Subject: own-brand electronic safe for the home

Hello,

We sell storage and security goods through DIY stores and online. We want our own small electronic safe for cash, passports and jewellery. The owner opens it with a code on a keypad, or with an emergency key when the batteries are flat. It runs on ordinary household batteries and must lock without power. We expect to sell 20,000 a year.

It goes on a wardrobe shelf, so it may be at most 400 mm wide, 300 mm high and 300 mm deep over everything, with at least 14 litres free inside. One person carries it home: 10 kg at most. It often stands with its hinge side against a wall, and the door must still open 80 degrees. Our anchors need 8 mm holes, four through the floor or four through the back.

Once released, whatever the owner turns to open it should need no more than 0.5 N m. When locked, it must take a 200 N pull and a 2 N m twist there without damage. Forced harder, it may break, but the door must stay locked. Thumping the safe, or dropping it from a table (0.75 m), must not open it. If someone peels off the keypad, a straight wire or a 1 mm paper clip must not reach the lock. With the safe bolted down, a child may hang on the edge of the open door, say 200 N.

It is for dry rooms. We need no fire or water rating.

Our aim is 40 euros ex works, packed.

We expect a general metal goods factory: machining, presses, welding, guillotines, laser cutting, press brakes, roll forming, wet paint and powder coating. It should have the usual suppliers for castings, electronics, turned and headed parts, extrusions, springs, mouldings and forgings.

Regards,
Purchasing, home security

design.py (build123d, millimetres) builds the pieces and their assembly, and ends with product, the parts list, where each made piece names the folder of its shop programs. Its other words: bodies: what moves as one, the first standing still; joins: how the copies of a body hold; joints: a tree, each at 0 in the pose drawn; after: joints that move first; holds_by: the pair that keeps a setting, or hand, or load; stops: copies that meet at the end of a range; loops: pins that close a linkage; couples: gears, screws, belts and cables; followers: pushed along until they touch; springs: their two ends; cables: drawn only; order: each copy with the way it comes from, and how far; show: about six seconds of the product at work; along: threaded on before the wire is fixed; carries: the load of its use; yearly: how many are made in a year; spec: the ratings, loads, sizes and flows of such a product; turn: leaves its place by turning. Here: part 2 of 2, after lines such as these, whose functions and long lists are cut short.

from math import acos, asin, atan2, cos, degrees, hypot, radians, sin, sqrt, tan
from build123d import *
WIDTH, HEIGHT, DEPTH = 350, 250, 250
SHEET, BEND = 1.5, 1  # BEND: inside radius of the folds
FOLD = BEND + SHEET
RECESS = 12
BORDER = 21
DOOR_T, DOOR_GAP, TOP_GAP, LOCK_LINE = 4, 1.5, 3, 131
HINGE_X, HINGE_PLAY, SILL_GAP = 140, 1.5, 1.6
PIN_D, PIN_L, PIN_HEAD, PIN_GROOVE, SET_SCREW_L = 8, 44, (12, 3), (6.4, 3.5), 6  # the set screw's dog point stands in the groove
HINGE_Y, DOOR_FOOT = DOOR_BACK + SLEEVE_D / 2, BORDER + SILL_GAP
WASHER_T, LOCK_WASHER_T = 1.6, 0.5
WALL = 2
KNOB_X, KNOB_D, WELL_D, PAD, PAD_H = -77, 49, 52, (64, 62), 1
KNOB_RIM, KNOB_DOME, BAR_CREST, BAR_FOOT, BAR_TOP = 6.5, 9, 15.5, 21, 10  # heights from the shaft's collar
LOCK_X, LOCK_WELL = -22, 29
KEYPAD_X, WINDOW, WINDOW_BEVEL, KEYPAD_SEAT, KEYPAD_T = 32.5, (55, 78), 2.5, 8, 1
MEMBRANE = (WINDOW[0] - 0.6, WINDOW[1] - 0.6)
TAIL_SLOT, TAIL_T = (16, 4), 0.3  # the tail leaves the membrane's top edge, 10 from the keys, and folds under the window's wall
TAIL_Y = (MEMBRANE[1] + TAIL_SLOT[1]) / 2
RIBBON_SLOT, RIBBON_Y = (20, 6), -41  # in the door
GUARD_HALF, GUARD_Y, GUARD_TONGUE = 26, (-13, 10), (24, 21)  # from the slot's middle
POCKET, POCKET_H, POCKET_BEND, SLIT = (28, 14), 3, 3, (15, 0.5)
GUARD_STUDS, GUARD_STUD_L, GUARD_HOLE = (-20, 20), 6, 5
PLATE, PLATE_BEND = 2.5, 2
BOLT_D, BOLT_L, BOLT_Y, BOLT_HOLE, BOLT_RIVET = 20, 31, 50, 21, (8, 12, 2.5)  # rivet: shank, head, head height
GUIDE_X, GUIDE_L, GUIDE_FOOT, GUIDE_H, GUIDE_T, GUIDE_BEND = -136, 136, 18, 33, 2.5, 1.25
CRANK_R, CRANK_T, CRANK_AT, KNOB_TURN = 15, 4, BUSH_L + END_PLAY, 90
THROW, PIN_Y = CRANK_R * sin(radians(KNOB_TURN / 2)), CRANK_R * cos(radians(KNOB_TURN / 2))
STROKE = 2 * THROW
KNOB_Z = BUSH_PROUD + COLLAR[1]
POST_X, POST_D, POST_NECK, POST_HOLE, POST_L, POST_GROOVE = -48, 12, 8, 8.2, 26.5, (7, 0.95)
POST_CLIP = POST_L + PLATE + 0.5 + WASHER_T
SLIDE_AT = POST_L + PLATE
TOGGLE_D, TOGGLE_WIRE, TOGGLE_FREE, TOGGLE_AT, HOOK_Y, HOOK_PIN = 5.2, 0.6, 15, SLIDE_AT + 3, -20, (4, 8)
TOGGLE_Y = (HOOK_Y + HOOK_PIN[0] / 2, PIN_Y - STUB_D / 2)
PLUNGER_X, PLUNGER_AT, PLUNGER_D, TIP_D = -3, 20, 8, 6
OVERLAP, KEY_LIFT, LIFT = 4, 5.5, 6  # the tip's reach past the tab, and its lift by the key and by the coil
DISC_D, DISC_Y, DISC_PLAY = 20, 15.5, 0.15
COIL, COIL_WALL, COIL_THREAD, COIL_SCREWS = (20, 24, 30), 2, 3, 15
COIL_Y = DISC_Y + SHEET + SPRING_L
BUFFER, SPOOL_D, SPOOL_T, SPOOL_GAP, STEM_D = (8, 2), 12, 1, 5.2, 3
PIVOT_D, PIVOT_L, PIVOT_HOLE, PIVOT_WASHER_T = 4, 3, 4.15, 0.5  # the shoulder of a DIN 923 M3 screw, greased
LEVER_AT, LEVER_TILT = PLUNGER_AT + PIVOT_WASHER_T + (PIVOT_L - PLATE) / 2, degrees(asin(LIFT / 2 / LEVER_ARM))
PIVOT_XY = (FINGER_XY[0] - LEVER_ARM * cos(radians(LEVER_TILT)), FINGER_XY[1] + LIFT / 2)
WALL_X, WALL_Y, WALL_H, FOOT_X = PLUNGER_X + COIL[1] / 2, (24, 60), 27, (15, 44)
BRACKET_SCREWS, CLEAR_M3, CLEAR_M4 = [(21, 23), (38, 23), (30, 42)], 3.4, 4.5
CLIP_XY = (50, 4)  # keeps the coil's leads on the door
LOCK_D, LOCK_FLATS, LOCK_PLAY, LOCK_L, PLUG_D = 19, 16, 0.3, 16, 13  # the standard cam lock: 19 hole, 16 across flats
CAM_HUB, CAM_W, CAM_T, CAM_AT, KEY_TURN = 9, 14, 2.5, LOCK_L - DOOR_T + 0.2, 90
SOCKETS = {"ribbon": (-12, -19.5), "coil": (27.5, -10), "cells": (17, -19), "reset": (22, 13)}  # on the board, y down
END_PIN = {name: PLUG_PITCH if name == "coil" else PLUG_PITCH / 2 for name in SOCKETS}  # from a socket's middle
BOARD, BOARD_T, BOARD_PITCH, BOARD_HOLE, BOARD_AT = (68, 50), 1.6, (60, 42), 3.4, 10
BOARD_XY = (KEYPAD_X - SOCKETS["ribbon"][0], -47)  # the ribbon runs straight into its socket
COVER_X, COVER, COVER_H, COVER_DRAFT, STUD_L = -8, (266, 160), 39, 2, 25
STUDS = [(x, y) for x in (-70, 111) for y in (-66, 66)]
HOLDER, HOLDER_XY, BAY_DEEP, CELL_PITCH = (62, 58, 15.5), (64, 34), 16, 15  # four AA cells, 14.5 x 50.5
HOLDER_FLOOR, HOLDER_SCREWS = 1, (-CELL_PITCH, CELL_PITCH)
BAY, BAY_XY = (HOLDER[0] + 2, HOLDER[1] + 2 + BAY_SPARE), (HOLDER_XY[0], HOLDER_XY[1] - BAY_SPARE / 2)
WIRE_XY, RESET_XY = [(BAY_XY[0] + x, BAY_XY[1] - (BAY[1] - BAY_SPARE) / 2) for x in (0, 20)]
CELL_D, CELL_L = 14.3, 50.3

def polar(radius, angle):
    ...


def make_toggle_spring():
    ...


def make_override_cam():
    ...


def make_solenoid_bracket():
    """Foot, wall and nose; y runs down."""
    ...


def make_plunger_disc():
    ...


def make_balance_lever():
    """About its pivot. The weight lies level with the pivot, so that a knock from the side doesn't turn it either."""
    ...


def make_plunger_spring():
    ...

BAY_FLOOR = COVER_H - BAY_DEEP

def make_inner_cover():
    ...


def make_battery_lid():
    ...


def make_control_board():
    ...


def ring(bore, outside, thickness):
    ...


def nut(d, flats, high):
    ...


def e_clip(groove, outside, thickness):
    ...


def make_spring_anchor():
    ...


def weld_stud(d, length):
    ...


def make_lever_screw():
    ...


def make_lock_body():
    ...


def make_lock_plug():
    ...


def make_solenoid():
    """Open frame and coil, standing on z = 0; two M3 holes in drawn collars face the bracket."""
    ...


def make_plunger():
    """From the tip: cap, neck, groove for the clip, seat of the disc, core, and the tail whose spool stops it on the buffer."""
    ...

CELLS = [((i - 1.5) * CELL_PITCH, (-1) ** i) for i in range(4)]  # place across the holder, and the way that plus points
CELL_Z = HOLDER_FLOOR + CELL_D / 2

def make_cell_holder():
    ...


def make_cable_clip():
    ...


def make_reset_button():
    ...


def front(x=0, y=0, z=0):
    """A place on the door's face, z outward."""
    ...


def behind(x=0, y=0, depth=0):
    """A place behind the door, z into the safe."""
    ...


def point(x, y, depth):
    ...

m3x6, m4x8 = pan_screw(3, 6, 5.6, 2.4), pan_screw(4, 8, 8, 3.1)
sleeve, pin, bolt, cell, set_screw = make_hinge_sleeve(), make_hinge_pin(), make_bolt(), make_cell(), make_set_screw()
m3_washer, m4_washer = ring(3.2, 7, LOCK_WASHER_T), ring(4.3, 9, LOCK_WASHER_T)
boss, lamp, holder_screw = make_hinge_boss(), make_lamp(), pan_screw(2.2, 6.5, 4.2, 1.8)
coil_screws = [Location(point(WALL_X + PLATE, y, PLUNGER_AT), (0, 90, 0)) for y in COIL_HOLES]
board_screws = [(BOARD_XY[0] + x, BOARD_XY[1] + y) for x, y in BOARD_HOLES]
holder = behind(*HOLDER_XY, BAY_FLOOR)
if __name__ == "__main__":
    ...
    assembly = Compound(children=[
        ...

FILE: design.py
        behind(KNOB_X - THROW, HOOK_Y, POST_L) * make_spring_anchor(),  # Spring anchor-1
        Location(point(KNOB_X - THROW, TOGGLE_Y[0], TOGGLE_AT)) * make_toggle_spring(),  # Toggle spring-1
        behind(POST_X, 0, POST_CLIP - WASHER_T) * ring(8.4, 16, WASHER_T),  # Post washer-1
        behind(POST_X, 0, POST_CLIP) * e_clip(POST_GROOVE[0], 14, 0.9),  # Post clip-1

        front(LOCK_X) * make_lock_body(),  # Lock body-1
        front(LOCK_X) * make_lock_plug(),  # Lock plug-1
        behind(LOCK_X) * nut(LOCK_D, 22, 4),  # Lock nut-1
        front(LOCK_X, 0, -DOOR_T - CAM_AT - CAM_T) * make_override_cam(),  # Override cam-1
        behind(LOCK_X, 0, CAM_AT + CAM_T) * m4_washer,  # Cam washer-1
        behind(LOCK_X, 0, CAM_AT + CAM_T + LOCK_WASHER_T) * m4x8,  # Cam screw-1
        behind() * make_solenoid_bracket(),  # Solenoid bracket-1
        *[behind(x, y, PLATE) * m4_washer for x, y in BRACKET_SCREWS],  # Bracket washer
        *[behind(x, y, PLATE + LOCK_WASHER_T) * m4x8 for x, y in BRACKET_SCREWS],  # Bracket screw
        Location(point(PLUNGER_X, COIL_Y, PLUNGER_AT), 90) * make_solenoid(),  # Solenoid-1
        Location(point(PLUNGER_X, COIL_Y, PLUNGER_AT)) * make_plunger(),  # Plunger-1
        *[place * m3_washer for place in coil_screws],  # Solenoid washer
        *[place * Location((0, 0, LOCK_WASHER_T)) * m3x6 for place in coil_screws],  # Solenoid screw
        Location(point(PLUNGER_X, DISC_Y + SHEET, PLUNGER_AT)) * make_plunger_spring(),  # Plunger spring-1
        Location(point(PLUNGER_X, DISC_Y, PLUNGER_AT)) * make_plunger_disc(),  # Plunger disc-1
        Location(point(PLUNGER_X, DISC_Y - 0.7, PLUNGER_AT)) * e_clip(4, 9, 0.7),  # Plunger clip-1
        Location(point(PLUNGER_X, COIL_Y + COIL[2], PLUNGER_AT)) * ring(STEM_D + 0.4, *BUFFER),  # Plunger buffer-1
        behind(*PIVOT_XY) * weld_stud(3, PLUNGER_AT),  # Lever stud-1
        behind(*PIVOT_XY, PLUNGER_AT) * ring(3.2, 7, PIVOT_WASHER_T),  # Lever washer-1
        front(*PIVOT_XY, -DOOR_T - LEVER_AT - PLATE) * make_balance_lever(),  # Balance lever-1
        behind(*PIVOT_XY, PLUNGER_AT + PIVOT_WASHER_T) * make_lever_screw(),  # Lever screw-1
        behind(*CLIP_XY) * make_cable_clip(),  # Cable clip-1
        behind(*BOARD_XY, BOARD_AT) * make_control_board(),  # Control board-1
        *[behind(x, y, BOARD_AT + BOARD_T) * m3x6 for x, y in board_screws],  # Board screw
        behind() * make_inner_cover(),  # Inner cover-1
        *[behind(x, y, STUD_L + WALL) * m4_washer for x, y in STUDS],  # Cover washer
        *[behind(x, y, STUD_L + WALL + LOCK_WASHER_T) * m4x8 for x, y in STUDS],  # Cover screw
        behind(*RESET_XY, BAY_FLOOR - WALL) * make_reset_button(),  # Reset button-1
        behind(*RESET_XY, BAY_FLOOR) * nut(7, 10, 2),  # Reset nut-1
        holder * make_cell_holder(),  # Cell holder-1
        *[holder * Location((x, 0, HOLDER_FLOOR)) * holder_screw for x in HOLDER_SCREWS],  # Holder screw
        *[holder * Location((x, -way * CELL_L / 2, CELL_Z), (-90 * way, 0, 0)) * cell for x, way in CELLS],  # Cell
        behind(*BAY_XY, COVER_H) * make_battery_lid(),  # Battery lid-1
    ])

# The door opens until its face meets the rounded edge of the frame
EDGE = WIDTH / 2 - BORDER + FOLD - HINGE_X, HINGE_Y - FOLD
DOOR_SWING = round(degrees(atan2(*EDGE) + acos((HINGE_Y - RECESS + FOLD) / hypot(*EDGE))), 1)
GREY, SILVER, ZINC, STEEL, STRONG = "#b9bbb4 paint", "#b4b8be paint", "zinc steel", "steel DC01", "structural steel S355"
OUT, IN, RIGHT, LEFT, ABOVE, BELOW = [0, -1, 0], [0, 1, 0], [1, 0, 0], [-1, 0, 0], [0, 0, 1], [0, 0, -1]


def made(name, material, finish, **more):
    return {name: {"folder": name.lower().replace(" ", "_"), "material": material, "finish": finish, **more}}


def copies(name, count):
    return [f"{name}-{k + 1}" for k in range(count)]


def thread(d, pitch, start, end, male=False):
    return {"male": male, "d": d, "pitch": pitch, "from": start, "to": end}


def put(names, way=None, travel=60):
    return {"put": [names] if isinstance(names, str) else names, **({"from": way, "travel": travel} if way else {})}


def socket(name, pin, high, reach=0):
    """A point over a pin of one of the control board's sockets."""
    x, y = SOCKETS[name]
    return point(BOARD_XY[0] + x + END_PIN[name] * pin, BOARD_XY[1] - y + reach, BOARD_AT + BOARD_T + high)


def lead(name, pin, colour, *way):
    return {"d": 1.2, "finish": f"{colour} plastic", "through": [*[["door", *stop] for stop in way], ["door", socket(name, pin, 7), OUT]]}


LOCK = {"bought": "cam lock 19 x 16, 90 degrees, with nut and two keys", "material": "zinc", "finish": "chrome"}
SOLENOID = {"bought": "open-frame pull solenoid 6 V 5 W, 25% duty, 1.5 N at 6 mm stroke, with 98 C thermal fuse in the coil, grooved tail and foam buffer", "material": "mild steel S235", "finish": ZINC}
KEYPAD = {"bought": "self-adhesive membrane keypad 3 x 4 with three LEDs 2 V 5 mA and a 12-way tail", "material": "PET"}
SLIDE_TILT, DOOR_TILT = 11, 7  # slide and door each go in tipped, bolts first
WELDED = ["Bolt guide-1", "Guide post-1", "Knob bush-1", *copies("Hinge sleeve", 2), *copies("Cover stud", 4), *copies("Board stud", 4),
          *copies("Guard stud", 2), "Lever stud-1"]

product = {
    "name": "Electronic home safe",
    "yearly": 20000,
    "pieces": {  # two keys, four wall anchors, four shelf bolts with nuts and washers, and the fixing note are packed loose and left out
        **made("Wrapper", STEEL, GREY), **made("Base", STEEL, GREY), **made("Hinge boss", "mild steel S235", GREY),
        **made("Floor mat", "felt", "dark grey felt"),
        **made("Door", "mild steel S235", GREY), **made("Hinge sleeve", "mild steel S235", GREY),
        **made("Bolt guide", STEEL, GREY), **made("Guide post", "cold-heading steel C10C", GREY),
        **made("Knob bush", "cold-heading steel C10C", GREY), **made("Hinge pin", "cold-heading steel C10C", ZINC),
        **made("Slide", "mild steel S235", ZINC), **made("Bolt", "mild steel S235", "nickel", set=True),
        **made("Crank", STRONG, ZINC), **made("Crank pin", "cold-heading steel C10C", ZINC, set=True),
        **made("Knob shaft", "cold-heading steel C10C", ZINC), **made("Knob", "ABS", SILVER),
        **made("Override cam", STEEL, ZINC), **made("Solenoid bracket", "mild steel S235", ZINC), **made("Plunger disc", STEEL, ZINC),
        **made("Balance lever", STEEL, ZINC), **made("Ribbon guard", STEEL, ZINC),
        **made("Plunger spring", "stainless steel 304", "stainless steel"), **made("Toggle spring", "stainless steel 304", "stainless steel"),
        **made("Fascia", "ABS", SILVER), **made("Keyhole cover", "ABS", SILVER), **made("Label", "PET", "white plastic"),
        **made("Control board", "FR4", "green"),
        **made("Inner cover", "ABS", "light grey plastic"), **made("Battery lid", "ABS", "light grey plastic"),
        "Keypad": {**KEYPAD, "finish": "#2c2e33 plastic"}, "Lamp": {**KEYPAD, "finish": "clear"},

        "Set screw": {"bought": "dog-point set screw ISO 4028 M4 x 6 with locking patch", "material": "bolt steel 23MnB4", "finish": "blackened steel",
                      "threads": [thread(4, 0.7, [0, 0, 0], [0, 0, 2 - SET_SCREW_L], male=True)]},
        "Spring anchor": {"bought": "grooved pin with neck DIN 1469 4 x 8", "material": "free-cutting steel 11SMnPb30", "finish": ZINC},
        "Crank washer": {"bought": "ISO7089 M6"}, "Crank nut": {"bought": "ISO7040 M6"},
        "Post washer": {"bought": "ISO7089 M8"}, "Post clip": {"bought": "DIN6799 7"}, "Plunger clip": {"bought": "DIN6799 4"},
        "Fascia screw": {"bought": "TAPPING 3.5x13"}, "Cam screw": {"bought": "ISO7045 M4x8"}, "Bracket screw": {"bought": "ISO7045 M4x8"},
        "Solenoid screw": {"bought": "ISO7045 M3x6"}, "Board screw": {"bought": "ISO7045 M3x6"}, "Cover screw": {"bought": "ISO7045 M4x8"},

        "Cam washer": {"bought": "DIN137 M4"}, "Bracket washer": {"bought": "DIN137 M4"}, "Cover washer": {"bought": "DIN137 M4"},
        "Solenoid washer": {"bought": "DIN137 M3"}, "Holder screw": {"bought": "TAPPING 2.2x6.5"},
        "Cable clip": {"bought": "self-adhesive cable saddle 12 x 12", "material": "PA6", "finish": "white plastic"},
        "Cover stud": {"bought": "tapped weld stud ISO 13918 IT M4 x 25", "material": "mild steel S235", "finish": GREY,
                       "threads": [thread(4, 0.7, [0, 0, STUD_L], [0, 0, STUD_L - 6])]},
        "Board stud": {"bought": "tapped weld stud ISO 13918 IT M3 x 10", "material": "mild steel S235", "finish": GREY,
                       "threads": [thread(3, 0.5, [0, 0, BOARD_AT], [0, 0, BOARD_AT - 5])]},
        "Guard stud": {"bought": "threaded weld stud ISO 13918 PT M3 x 6", "material": "mild steel S235", "finish": "steel",
                       "threads": [thread(3, 0.5, [0, 0, GUARD_STUD_L], [0, 0, 0.8], male=True)]},
        "Guard washer": {"bought": "DIN137 M3"}, "Guard nut": {"bought": "ISO4032 M3"}, "Lever washer": {"bought": "ISO7089 M3"},
        "Lever stud": {"bought": "tapped weld stud ISO 13918 IT M3 x 20", "material": "mild steel S235", "finish": GREY,
                       "threads": [thread(3, 0.5, [0, 0, PLUNGER_AT], [0, 0, PLUNGER_AT - 5])]},
        "Lever screw": {"bought": "shoulder screw DIN 923 M3 x 3 with locking patch", "material": "free-cutting steel 11SMnPb30", "finish": ZINC,
                        "threads": [thread(3, 0.5, [0, 0, 0], [0, 0, -4.5], male=True)]},
        "Lock body": {**LOCK, "threads": [thread(LOCK_D, 1, [0, 0, 0], [0, 0, -LOCK_L], male=True)]},
        "Lock plug": {**LOCK, "threads": [thread(4, 0.7, [0, 0, -LOCK_L - CAM_T], [0, 0, 6.8 - LOCK_L])]},
        "Lock nut": {"bought": "cam lock nut M19 x 1", "material": "mild steel S235", "finish": ZINC, "threads": [thread(LOCK_D, 1, [0, 0, 0], [0, 0, 4])]},
        "Solenoid": {**SOLENOID, "threads": [thread(3, 0.5, [0, -COIL[1] / 2, z], [0, COIL_THREAD - COIL[1] / 2, z])
                                             for z in ((COIL[2] - COIL_SCREWS) / 2, (COIL[2] + COIL_SCREWS) / 2)]},
        "Plunger": SOLENOID, "Plunger buffer": {**SOLENOID, "material": "foam", "finish": "black foam"},
        "Cell holder": {"bought": "battery holder 4 x AA in series, 6 V, with leads", "material": "PP", "finish": "black plastic"},
        "Cell": {"bought": "CELL AA"}, "Grommet": {"bought": "oval grommet 20 x 6", "material": "rubber EPDM", "finish": "black rubber"},
        "Reset button": {"bought": "push-button switch 7 mm, momentary, 1 A", "material": "PA6", "finish": "red plastic",
                         "threads": [thread(7, 0.75, [0, 0, 0], [0, 0, 6], male=True)]},
        "Reset nut": {"bought": "panel nut M7 x 0.75", "material": "brass C360", "finish": "nickel", "threads": [thread(7, 0.75, [0, 0, 0], [0, 0, 2])]},
    },
    "bodies": {
        "body": ["Wrapper-1", "Base-1", *copies("Hinge boss", 2), "Floor mat-1"],
        "door": ["Door-1", *WELDED, *copies("Hinge pin", 2), *copies("Set screw", 2), "Grommet-1", "Fascia-1", *copies("Fascia screw", 4),
                 "Keypad-1", *copies("Lamp", 3), "Keyhole cover-1", "Label-1",
                 *copies("Bracket washer", 3), *copies("Solenoid washer", 2), *copies("Cover washer", 4), *copies("Holder screw", 2),
                 "Post washer-1", "Post clip-1", "Lock body-1", "Lock nut-1", "Solenoid bracket-1", *copies("Bracket screw", 3),
                 "Solenoid-1", *copies("Solenoid screw", 2), "Plunger spring-1", "Cable clip-1", "Control board-1", *copies("Board screw", 4),
                 "Ribbon guard-1", *copies("Guard washer", 2), *copies("Guard nut", 2), "Plunger buffer-1", "Lever washer-1", "Lever screw-1",
                 "Inner cover-1", *copies("Cover screw", 4), "Reset button-1", "Reset nut-1", "Cell holder-1", *copies("Cell", 4), "Battery lid-1"],
        "knob": ["Knob-1", "Knob shaft-1", "Crank-1", "Crank pin-1", "Crank washer-1", "Crank nut-1"],
        "slide": ["Slide-1", *copies("Bolt", 2), "Spring anchor-1", "Toggle spring-1"],
        "plunger": ["Plunger-1", "Plunger disc-1", "Plunger clip-1"],
        "lever": ["Balance lever-1"],
        "plug": ["Lock plug-1", "Override cam-1", "Cam washer-1", "Cam screw-1"],
    },
    "joins": [
        # Box and door are each welded in a jig, which sets the opening and holds both bosses, or both sleeves, in line on a bar
        ["Base-1", "Wrapper-1", "weld"],  # MIG; seams and mitres are dressed by hand before the coat, which no step lists
        ["Hinge boss-1", "Base-1", "weld"], ["Hinge boss-2", "Wrapper-1", "weld"],  # MIG to floor or top and to the ears
        *[[name, "Door-1", "weld"] for name in WELDED],  # guide, post, bush and sleeves: MIG from behind; studs: stud welds, plugged or capped for the coat
        ["Floor mat-1", "Base-1", "rests"],
        *[[name, "Slide-1", "stake"] for name in copies("Bolt", 2)],
        ["Crank pin-1", "Crank-1", "stake"], ["Spring anchor-1", "Slide-1", "press"],
        ["Knob-1", "Knob shaft-1", "overmould"],  # on a diamond knurl, which takes both the turn and the pull
        ["Keyhole cover-1", "Fascia-1", "snap"], ["Label-1", "Keyhole cover-1", "glue"],
        ["Battery lid-1", "Inner cover-1", "snap"],
        ["Keypad-1", "Fascia-1", "glue"], ["Cable clip-1", "Door-1", "glue"],  # self-adhesive
    ],
    "joints": [
        # Knob and door wait for the plunger, which the key's cam lifts, or the coil on a right code
        {"name": "door", "type": "hinge", "on": "body", "moves": "door", "at": [HINGE_X, HINGE_Y, HEIGHT / 2], "axis": ABOVE,
         "range": [0, DOOR_SWING], "after": {"key": KEY_TURN, "knob": KNOB_TURN}, "holds_by": "hand"},
        {"name": "key", "type": "hinge", "on": "door", "moves": "plug", "at": point(LOCK_X, 0, 0), "axis": OUT, "range": [0, KEY_TURN],
         "holds_by": ["Lock plug-1", "Lock body-1"]},
        {"name": "plunger", "type": "slide", "on": "door", "moves": "plunger", "at": point(PLUNGER_X, COIL_Y, PLUNGER_AT), "axis": ABOVE, "range": [0, LIFT]},
        {"name": "lever", "type": "hinge", "on": "door", "moves": "lever", "at": point(*PIVOT_XY, LEVER_AT + PLATE / 2), "axis": OUT, "range": [0, 2 * LEVER_TILT]},
        {"name": "knob", "type": "hinge", "on": "door", "moves": "knob", "at": point(KNOB_X, 0, 0), "axis": IN, "range": [0, KNOB_TURN],
         "after": {"key": KEY_TURN}, "holds_by": ["Toggle spring-1", "Crank pin-1"]},
        {"name": "bolts", "type": "slide", "on": "door", "moves": "slide", "at": point(POST_X, 0, SLIDE_AT), "axis": RIGHT, "range": [0, STROKE]},
    ],
    "loops": [{"type": "slot", "between": ["slide", "knob"], "at": point(KNOB_X - THROW, PIN_Y, SLIDE_AT - PLATE / 2), "axis": IN, "along": ABOVE}],
    "followers": [{"joint": "plunger", "between": ["Plunger disc-1", "Override cam-1"], "toward": -1}],
    # The finger meshes with the spool as one tooth with a rack
    "couples": [{"follows": "lever", "drive": "plunger", "ratio": 2 * LEVER_TILT / LIFT, "between": ["Balance lever-1", "Plunger-1"]}],
    "springs": [{"copy": "Plunger spring-1", "from": ["plunger", point(PLUNGER_X, DISC_Y + SHEET, PLUNGER_AT)], "to": ["door", point(PLUNGER_X, COIL_Y, PLUNGER_AT)]},
                {"copy": "Toggle spring-1", "from": ["slide", point(KNOB_X - THROW, TOGGLE_Y[0], TOGGLE_AT)],
                 "to": ["knob", point(KNOB_X - THROW, TOGGLE_Y[1], TOGGLE_AT)]}],
    "stops": [
        {"joint": "door", "at": 0, "between": ["Door-1", "Wrapper-1"]},
        {"joint": "door", "at": DOOR_SWING, "between": ["Door-1", "Wrapper-1"]},
        {"joint": "knob", "at": 0, "between": ["Slide-1", "Guide post-1"]},
        {"joint": "knob", "at": KNOB_TURN, "between": ["Slide-1", "Guide post-1"]},
    ],
    "cables": [  # the leads end in plugs and have slack enough to lift the cover off; both are left out
        {"d": TAIL_T, "finish": "light grey plastic", "through": [  # the keypad's flat 12-way tail, 13 wide, drawn round
            *[["door", point(KEYPAD_X, y, depth), way] for y, depth, way in (
                *[(MEMBRANE[1] / 2 + flat, -DOOR_T - KEYPAD_SEAT - KEYPAD_T / 2, ABOVE) for flat in (0, 1)],
                (TAIL_Y, -DOOR_T - 3, BELOW), (RIBBON_Y + 3, -DOOR_T - 3, BELOW), (RIBBON_Y, -DOOR_T, IN), (RIBBON_Y, 0, IN), (RIBBON_Y + 2.5, 2, ABOVE),
                (RIBBON_Y + POCKET[1] / 2, SLIT[1] / 2, ABOVE), (RIBBON_Y + GUARD_TONGUE[1], SLIT[1] / 2, ABOVE))],
            ["door", socket("ribbon", 0, 1.6, 4.5), BELOW]]},
        *[lead("coil", s, "blue", [point(PLUNGER_X, COIL_Y + 15 + s, PLUNGER_AT + COIL[0] / 2 - 2), IN],
               [point(WALL_X + PLATE, COIL_Y + 15 + s, WALL_H + 4), RIGHT], [point(22, COIL_Y + 10 + s, PLUNGER_AT - 4), OUT],
               [point(CLIP_XY[0] - 5, 24 + s, 10), RIGHT], *[[point(CLIP_XY[0] + s, CLIP_XY[1] + y, 3.7), BELOW] for y in (3, -3)],
               [point(CLIP_XY[0] + 19 + s, -26, BOARD_AT + 14), BELOW]) for s in (-1, 1)],
        *[lead("cells", s, colour, [point(WIRE_XY[0] + 2 * s, HOLDER_XY[1] - HOLDER[1] / 2, BAY_FLOOR + CELL_Z), BELOW],
               [point(WIRE_XY[0] + s, WIRE_XY[1], BAY_FLOOR - 1), OUT], [point(WIRE_XY[0] + s - 1, WIRE_XY[1] - 11, BAY_FLOOR - 6), BELOW],
               [point(WIRE_XY[0] + s - 2, WIRE_XY[1] - 20, BAY_FLOOR + 3), BELOW]) for s, colour in ((-1, "red"), (1, "black"))],
        *[lead("reset", s, "white", [point(RESET_XY[0] + 2 * s, RESET_XY[1], BAY_FLOOR - WALL - 14), BELOW],
               [point(RESET_XY[0] + s, -40, BOARD_AT + 14), BELOW]) for s in (-1, 1)],
    ],
    "order": [
        {"group": "base", "steps": [put("Base-1"), put("Hinge boss-1", IN)]},
        {"group": "fascia", "steps": [put("Fascia-1"), put(["Keypad-1", *copies("Lamp", 3)], OUT)]},
        {"group": "knob", "steps": [put("Knob shaft-1"), put("Knob-1", OUT)]},
        {"group": "crank", "steps": [put("Crank-1"), put("Crank pin-1", IN)]},
        {"group": "slide", "steps": [put("Slide-1"), put(copies("Bolt", 2), LEFT), put("Spring anchor-1", IN)]},
        {"group": "solenoid", "steps": [put(["Solenoid-1", "Plunger-1", "Plunger buffer-1"]), put("Plunger spring-1", BELOW), put("Plunger disc-1", BELOW),
                                        put("Plunger clip-1", LEFT), put("Solenoid bracket-1", RIGHT),
                                        put(copies("Solenoid washer", 2), RIGHT), put(copies("Solenoid screw", 2), RIGHT)]},
        {"group": "cover", "steps": [put("Inner cover-1"), put("Reset button-1", OUT), put("Reset nut-1", IN),
                                     put("Cell holder-1", IN), put(copies("Holder screw", 2), IN)]},
        {"group": "door", "steps": [  # bush, post, slots and hinge pins are greased as they go together
            put("Door-1"), put(WELDED, IN), put("Grommet-1", IN), put("Cable clip-1", IN),
            put(["Lock body-1", "Lock plug-1"], OUT), put("Lock nut-1", IN), put("Override cam-1", IN), put("Cam washer-1", IN), put("Cam screw-1", IN),
            put("@fascia", OUT), put(copies("Fascia screw", 4), IN),
            put("Ribbon guard-1", IN), put(copies("Guard washer", 2), IN), put(copies("Guard nut", 2), IN),
            put("@knob", OUT), put("@crank", IN), put("Crank washer-1", IN), put("Crank nut-1", IN),
            {"put": ["@slide"], "turn": {"at": point(GUIDE_X + GUIDE_T / 2, 0, POST_CLIP), "axis": ABOVE, "angle": SLIDE_TILT},
             "path": [[*polar(BOLT_L - 3, SLIDE_TILT), 0], [0, 60, 0]]},
            put("Post washer-1", IN), put("Post clip-1", LEFT, 20), put("Toggle spring-1", IN),
            put("@solenoid", IN), put(copies("Bracket washer", 3), IN), put(copies("Bracket screw", 3), IN),
            put("Lever washer-1", IN), put("Balance lever-1", IN), put("Lever screw-1", IN),
            put("Control board-1", IN), put(copies("Board screw", 4), IN),
            put("@cover", IN), put(copies("Cover washer", 4), IN), put(copies("Cover screw", 4), IN), put(copies("Cell", 4), IN), put("Battery lid-1", IN)]},
        # Box and door are coated after their last weld; the mat is then curled through the opening, and here passes flat
        put("Wrapper-1"), put("Hinge boss-2", IN), put("@base", BELOW, 260), {"put": ["Floor mat-1"], "path": [[0, 0, 100], [0, -260, 0]]},
        # The door stands open between the bosses while its pins are pushed home and the set screws tightened; it is listed shut
        {"put": ["@door"], "turn": {"at": point(BORDER + DOOR_GAP - WIDTH / 2, 0, 0), "axis": ABOVE, "angle": -DOOR_TILT},
         "path": [[*polar(STROKE, -DOOR_TILT), 0], [0, -100, 0]]},
        put("Hinge pin-1", ABOVE, 50), put("Hinge pin-2", BELOW, 50), put(copies("Set screw", 2), IN, 20),
        put("Keyhole cover-1", OUT), put("Label-1", OUT),
    ],
    "carries": [{"on": ["Floor mat-1"], "newtons": 150}],
    "spec": {"size": [WIDTH, DEPTH + BAR_CREST + KNOB_Z - RECESS, HEIGHT], "volts": 6, "watts": 5,
             "work": [{"drive": "knob", "by": "finger", "out": "bolts", "travel": 20, "newtons": 20}],
             "loads": [{"joint": "knob", "newton_metres": 2}, {"on": "Knob-1", "newtons": 200, "way": OUT}, {"on": "Door-1", "newtons": 200, "way": BELOW}]},
    "show": [
        {"light": True, "seconds": 0.6}, {"move": {"plunger": LIFT}, "seconds": 0.3},
        *[{"move": {"plunger": LIFT, joint: to}, "seconds": seconds}
          for joint, to, seconds in (("knob", KNOB_TURN, 1), ("door", 90, 1.6), ("door", 0, 1.5), ("knob", 0, 0.8))],
        {"move": {"plunger": 0}, "seconds": 0.3},
    ],
}
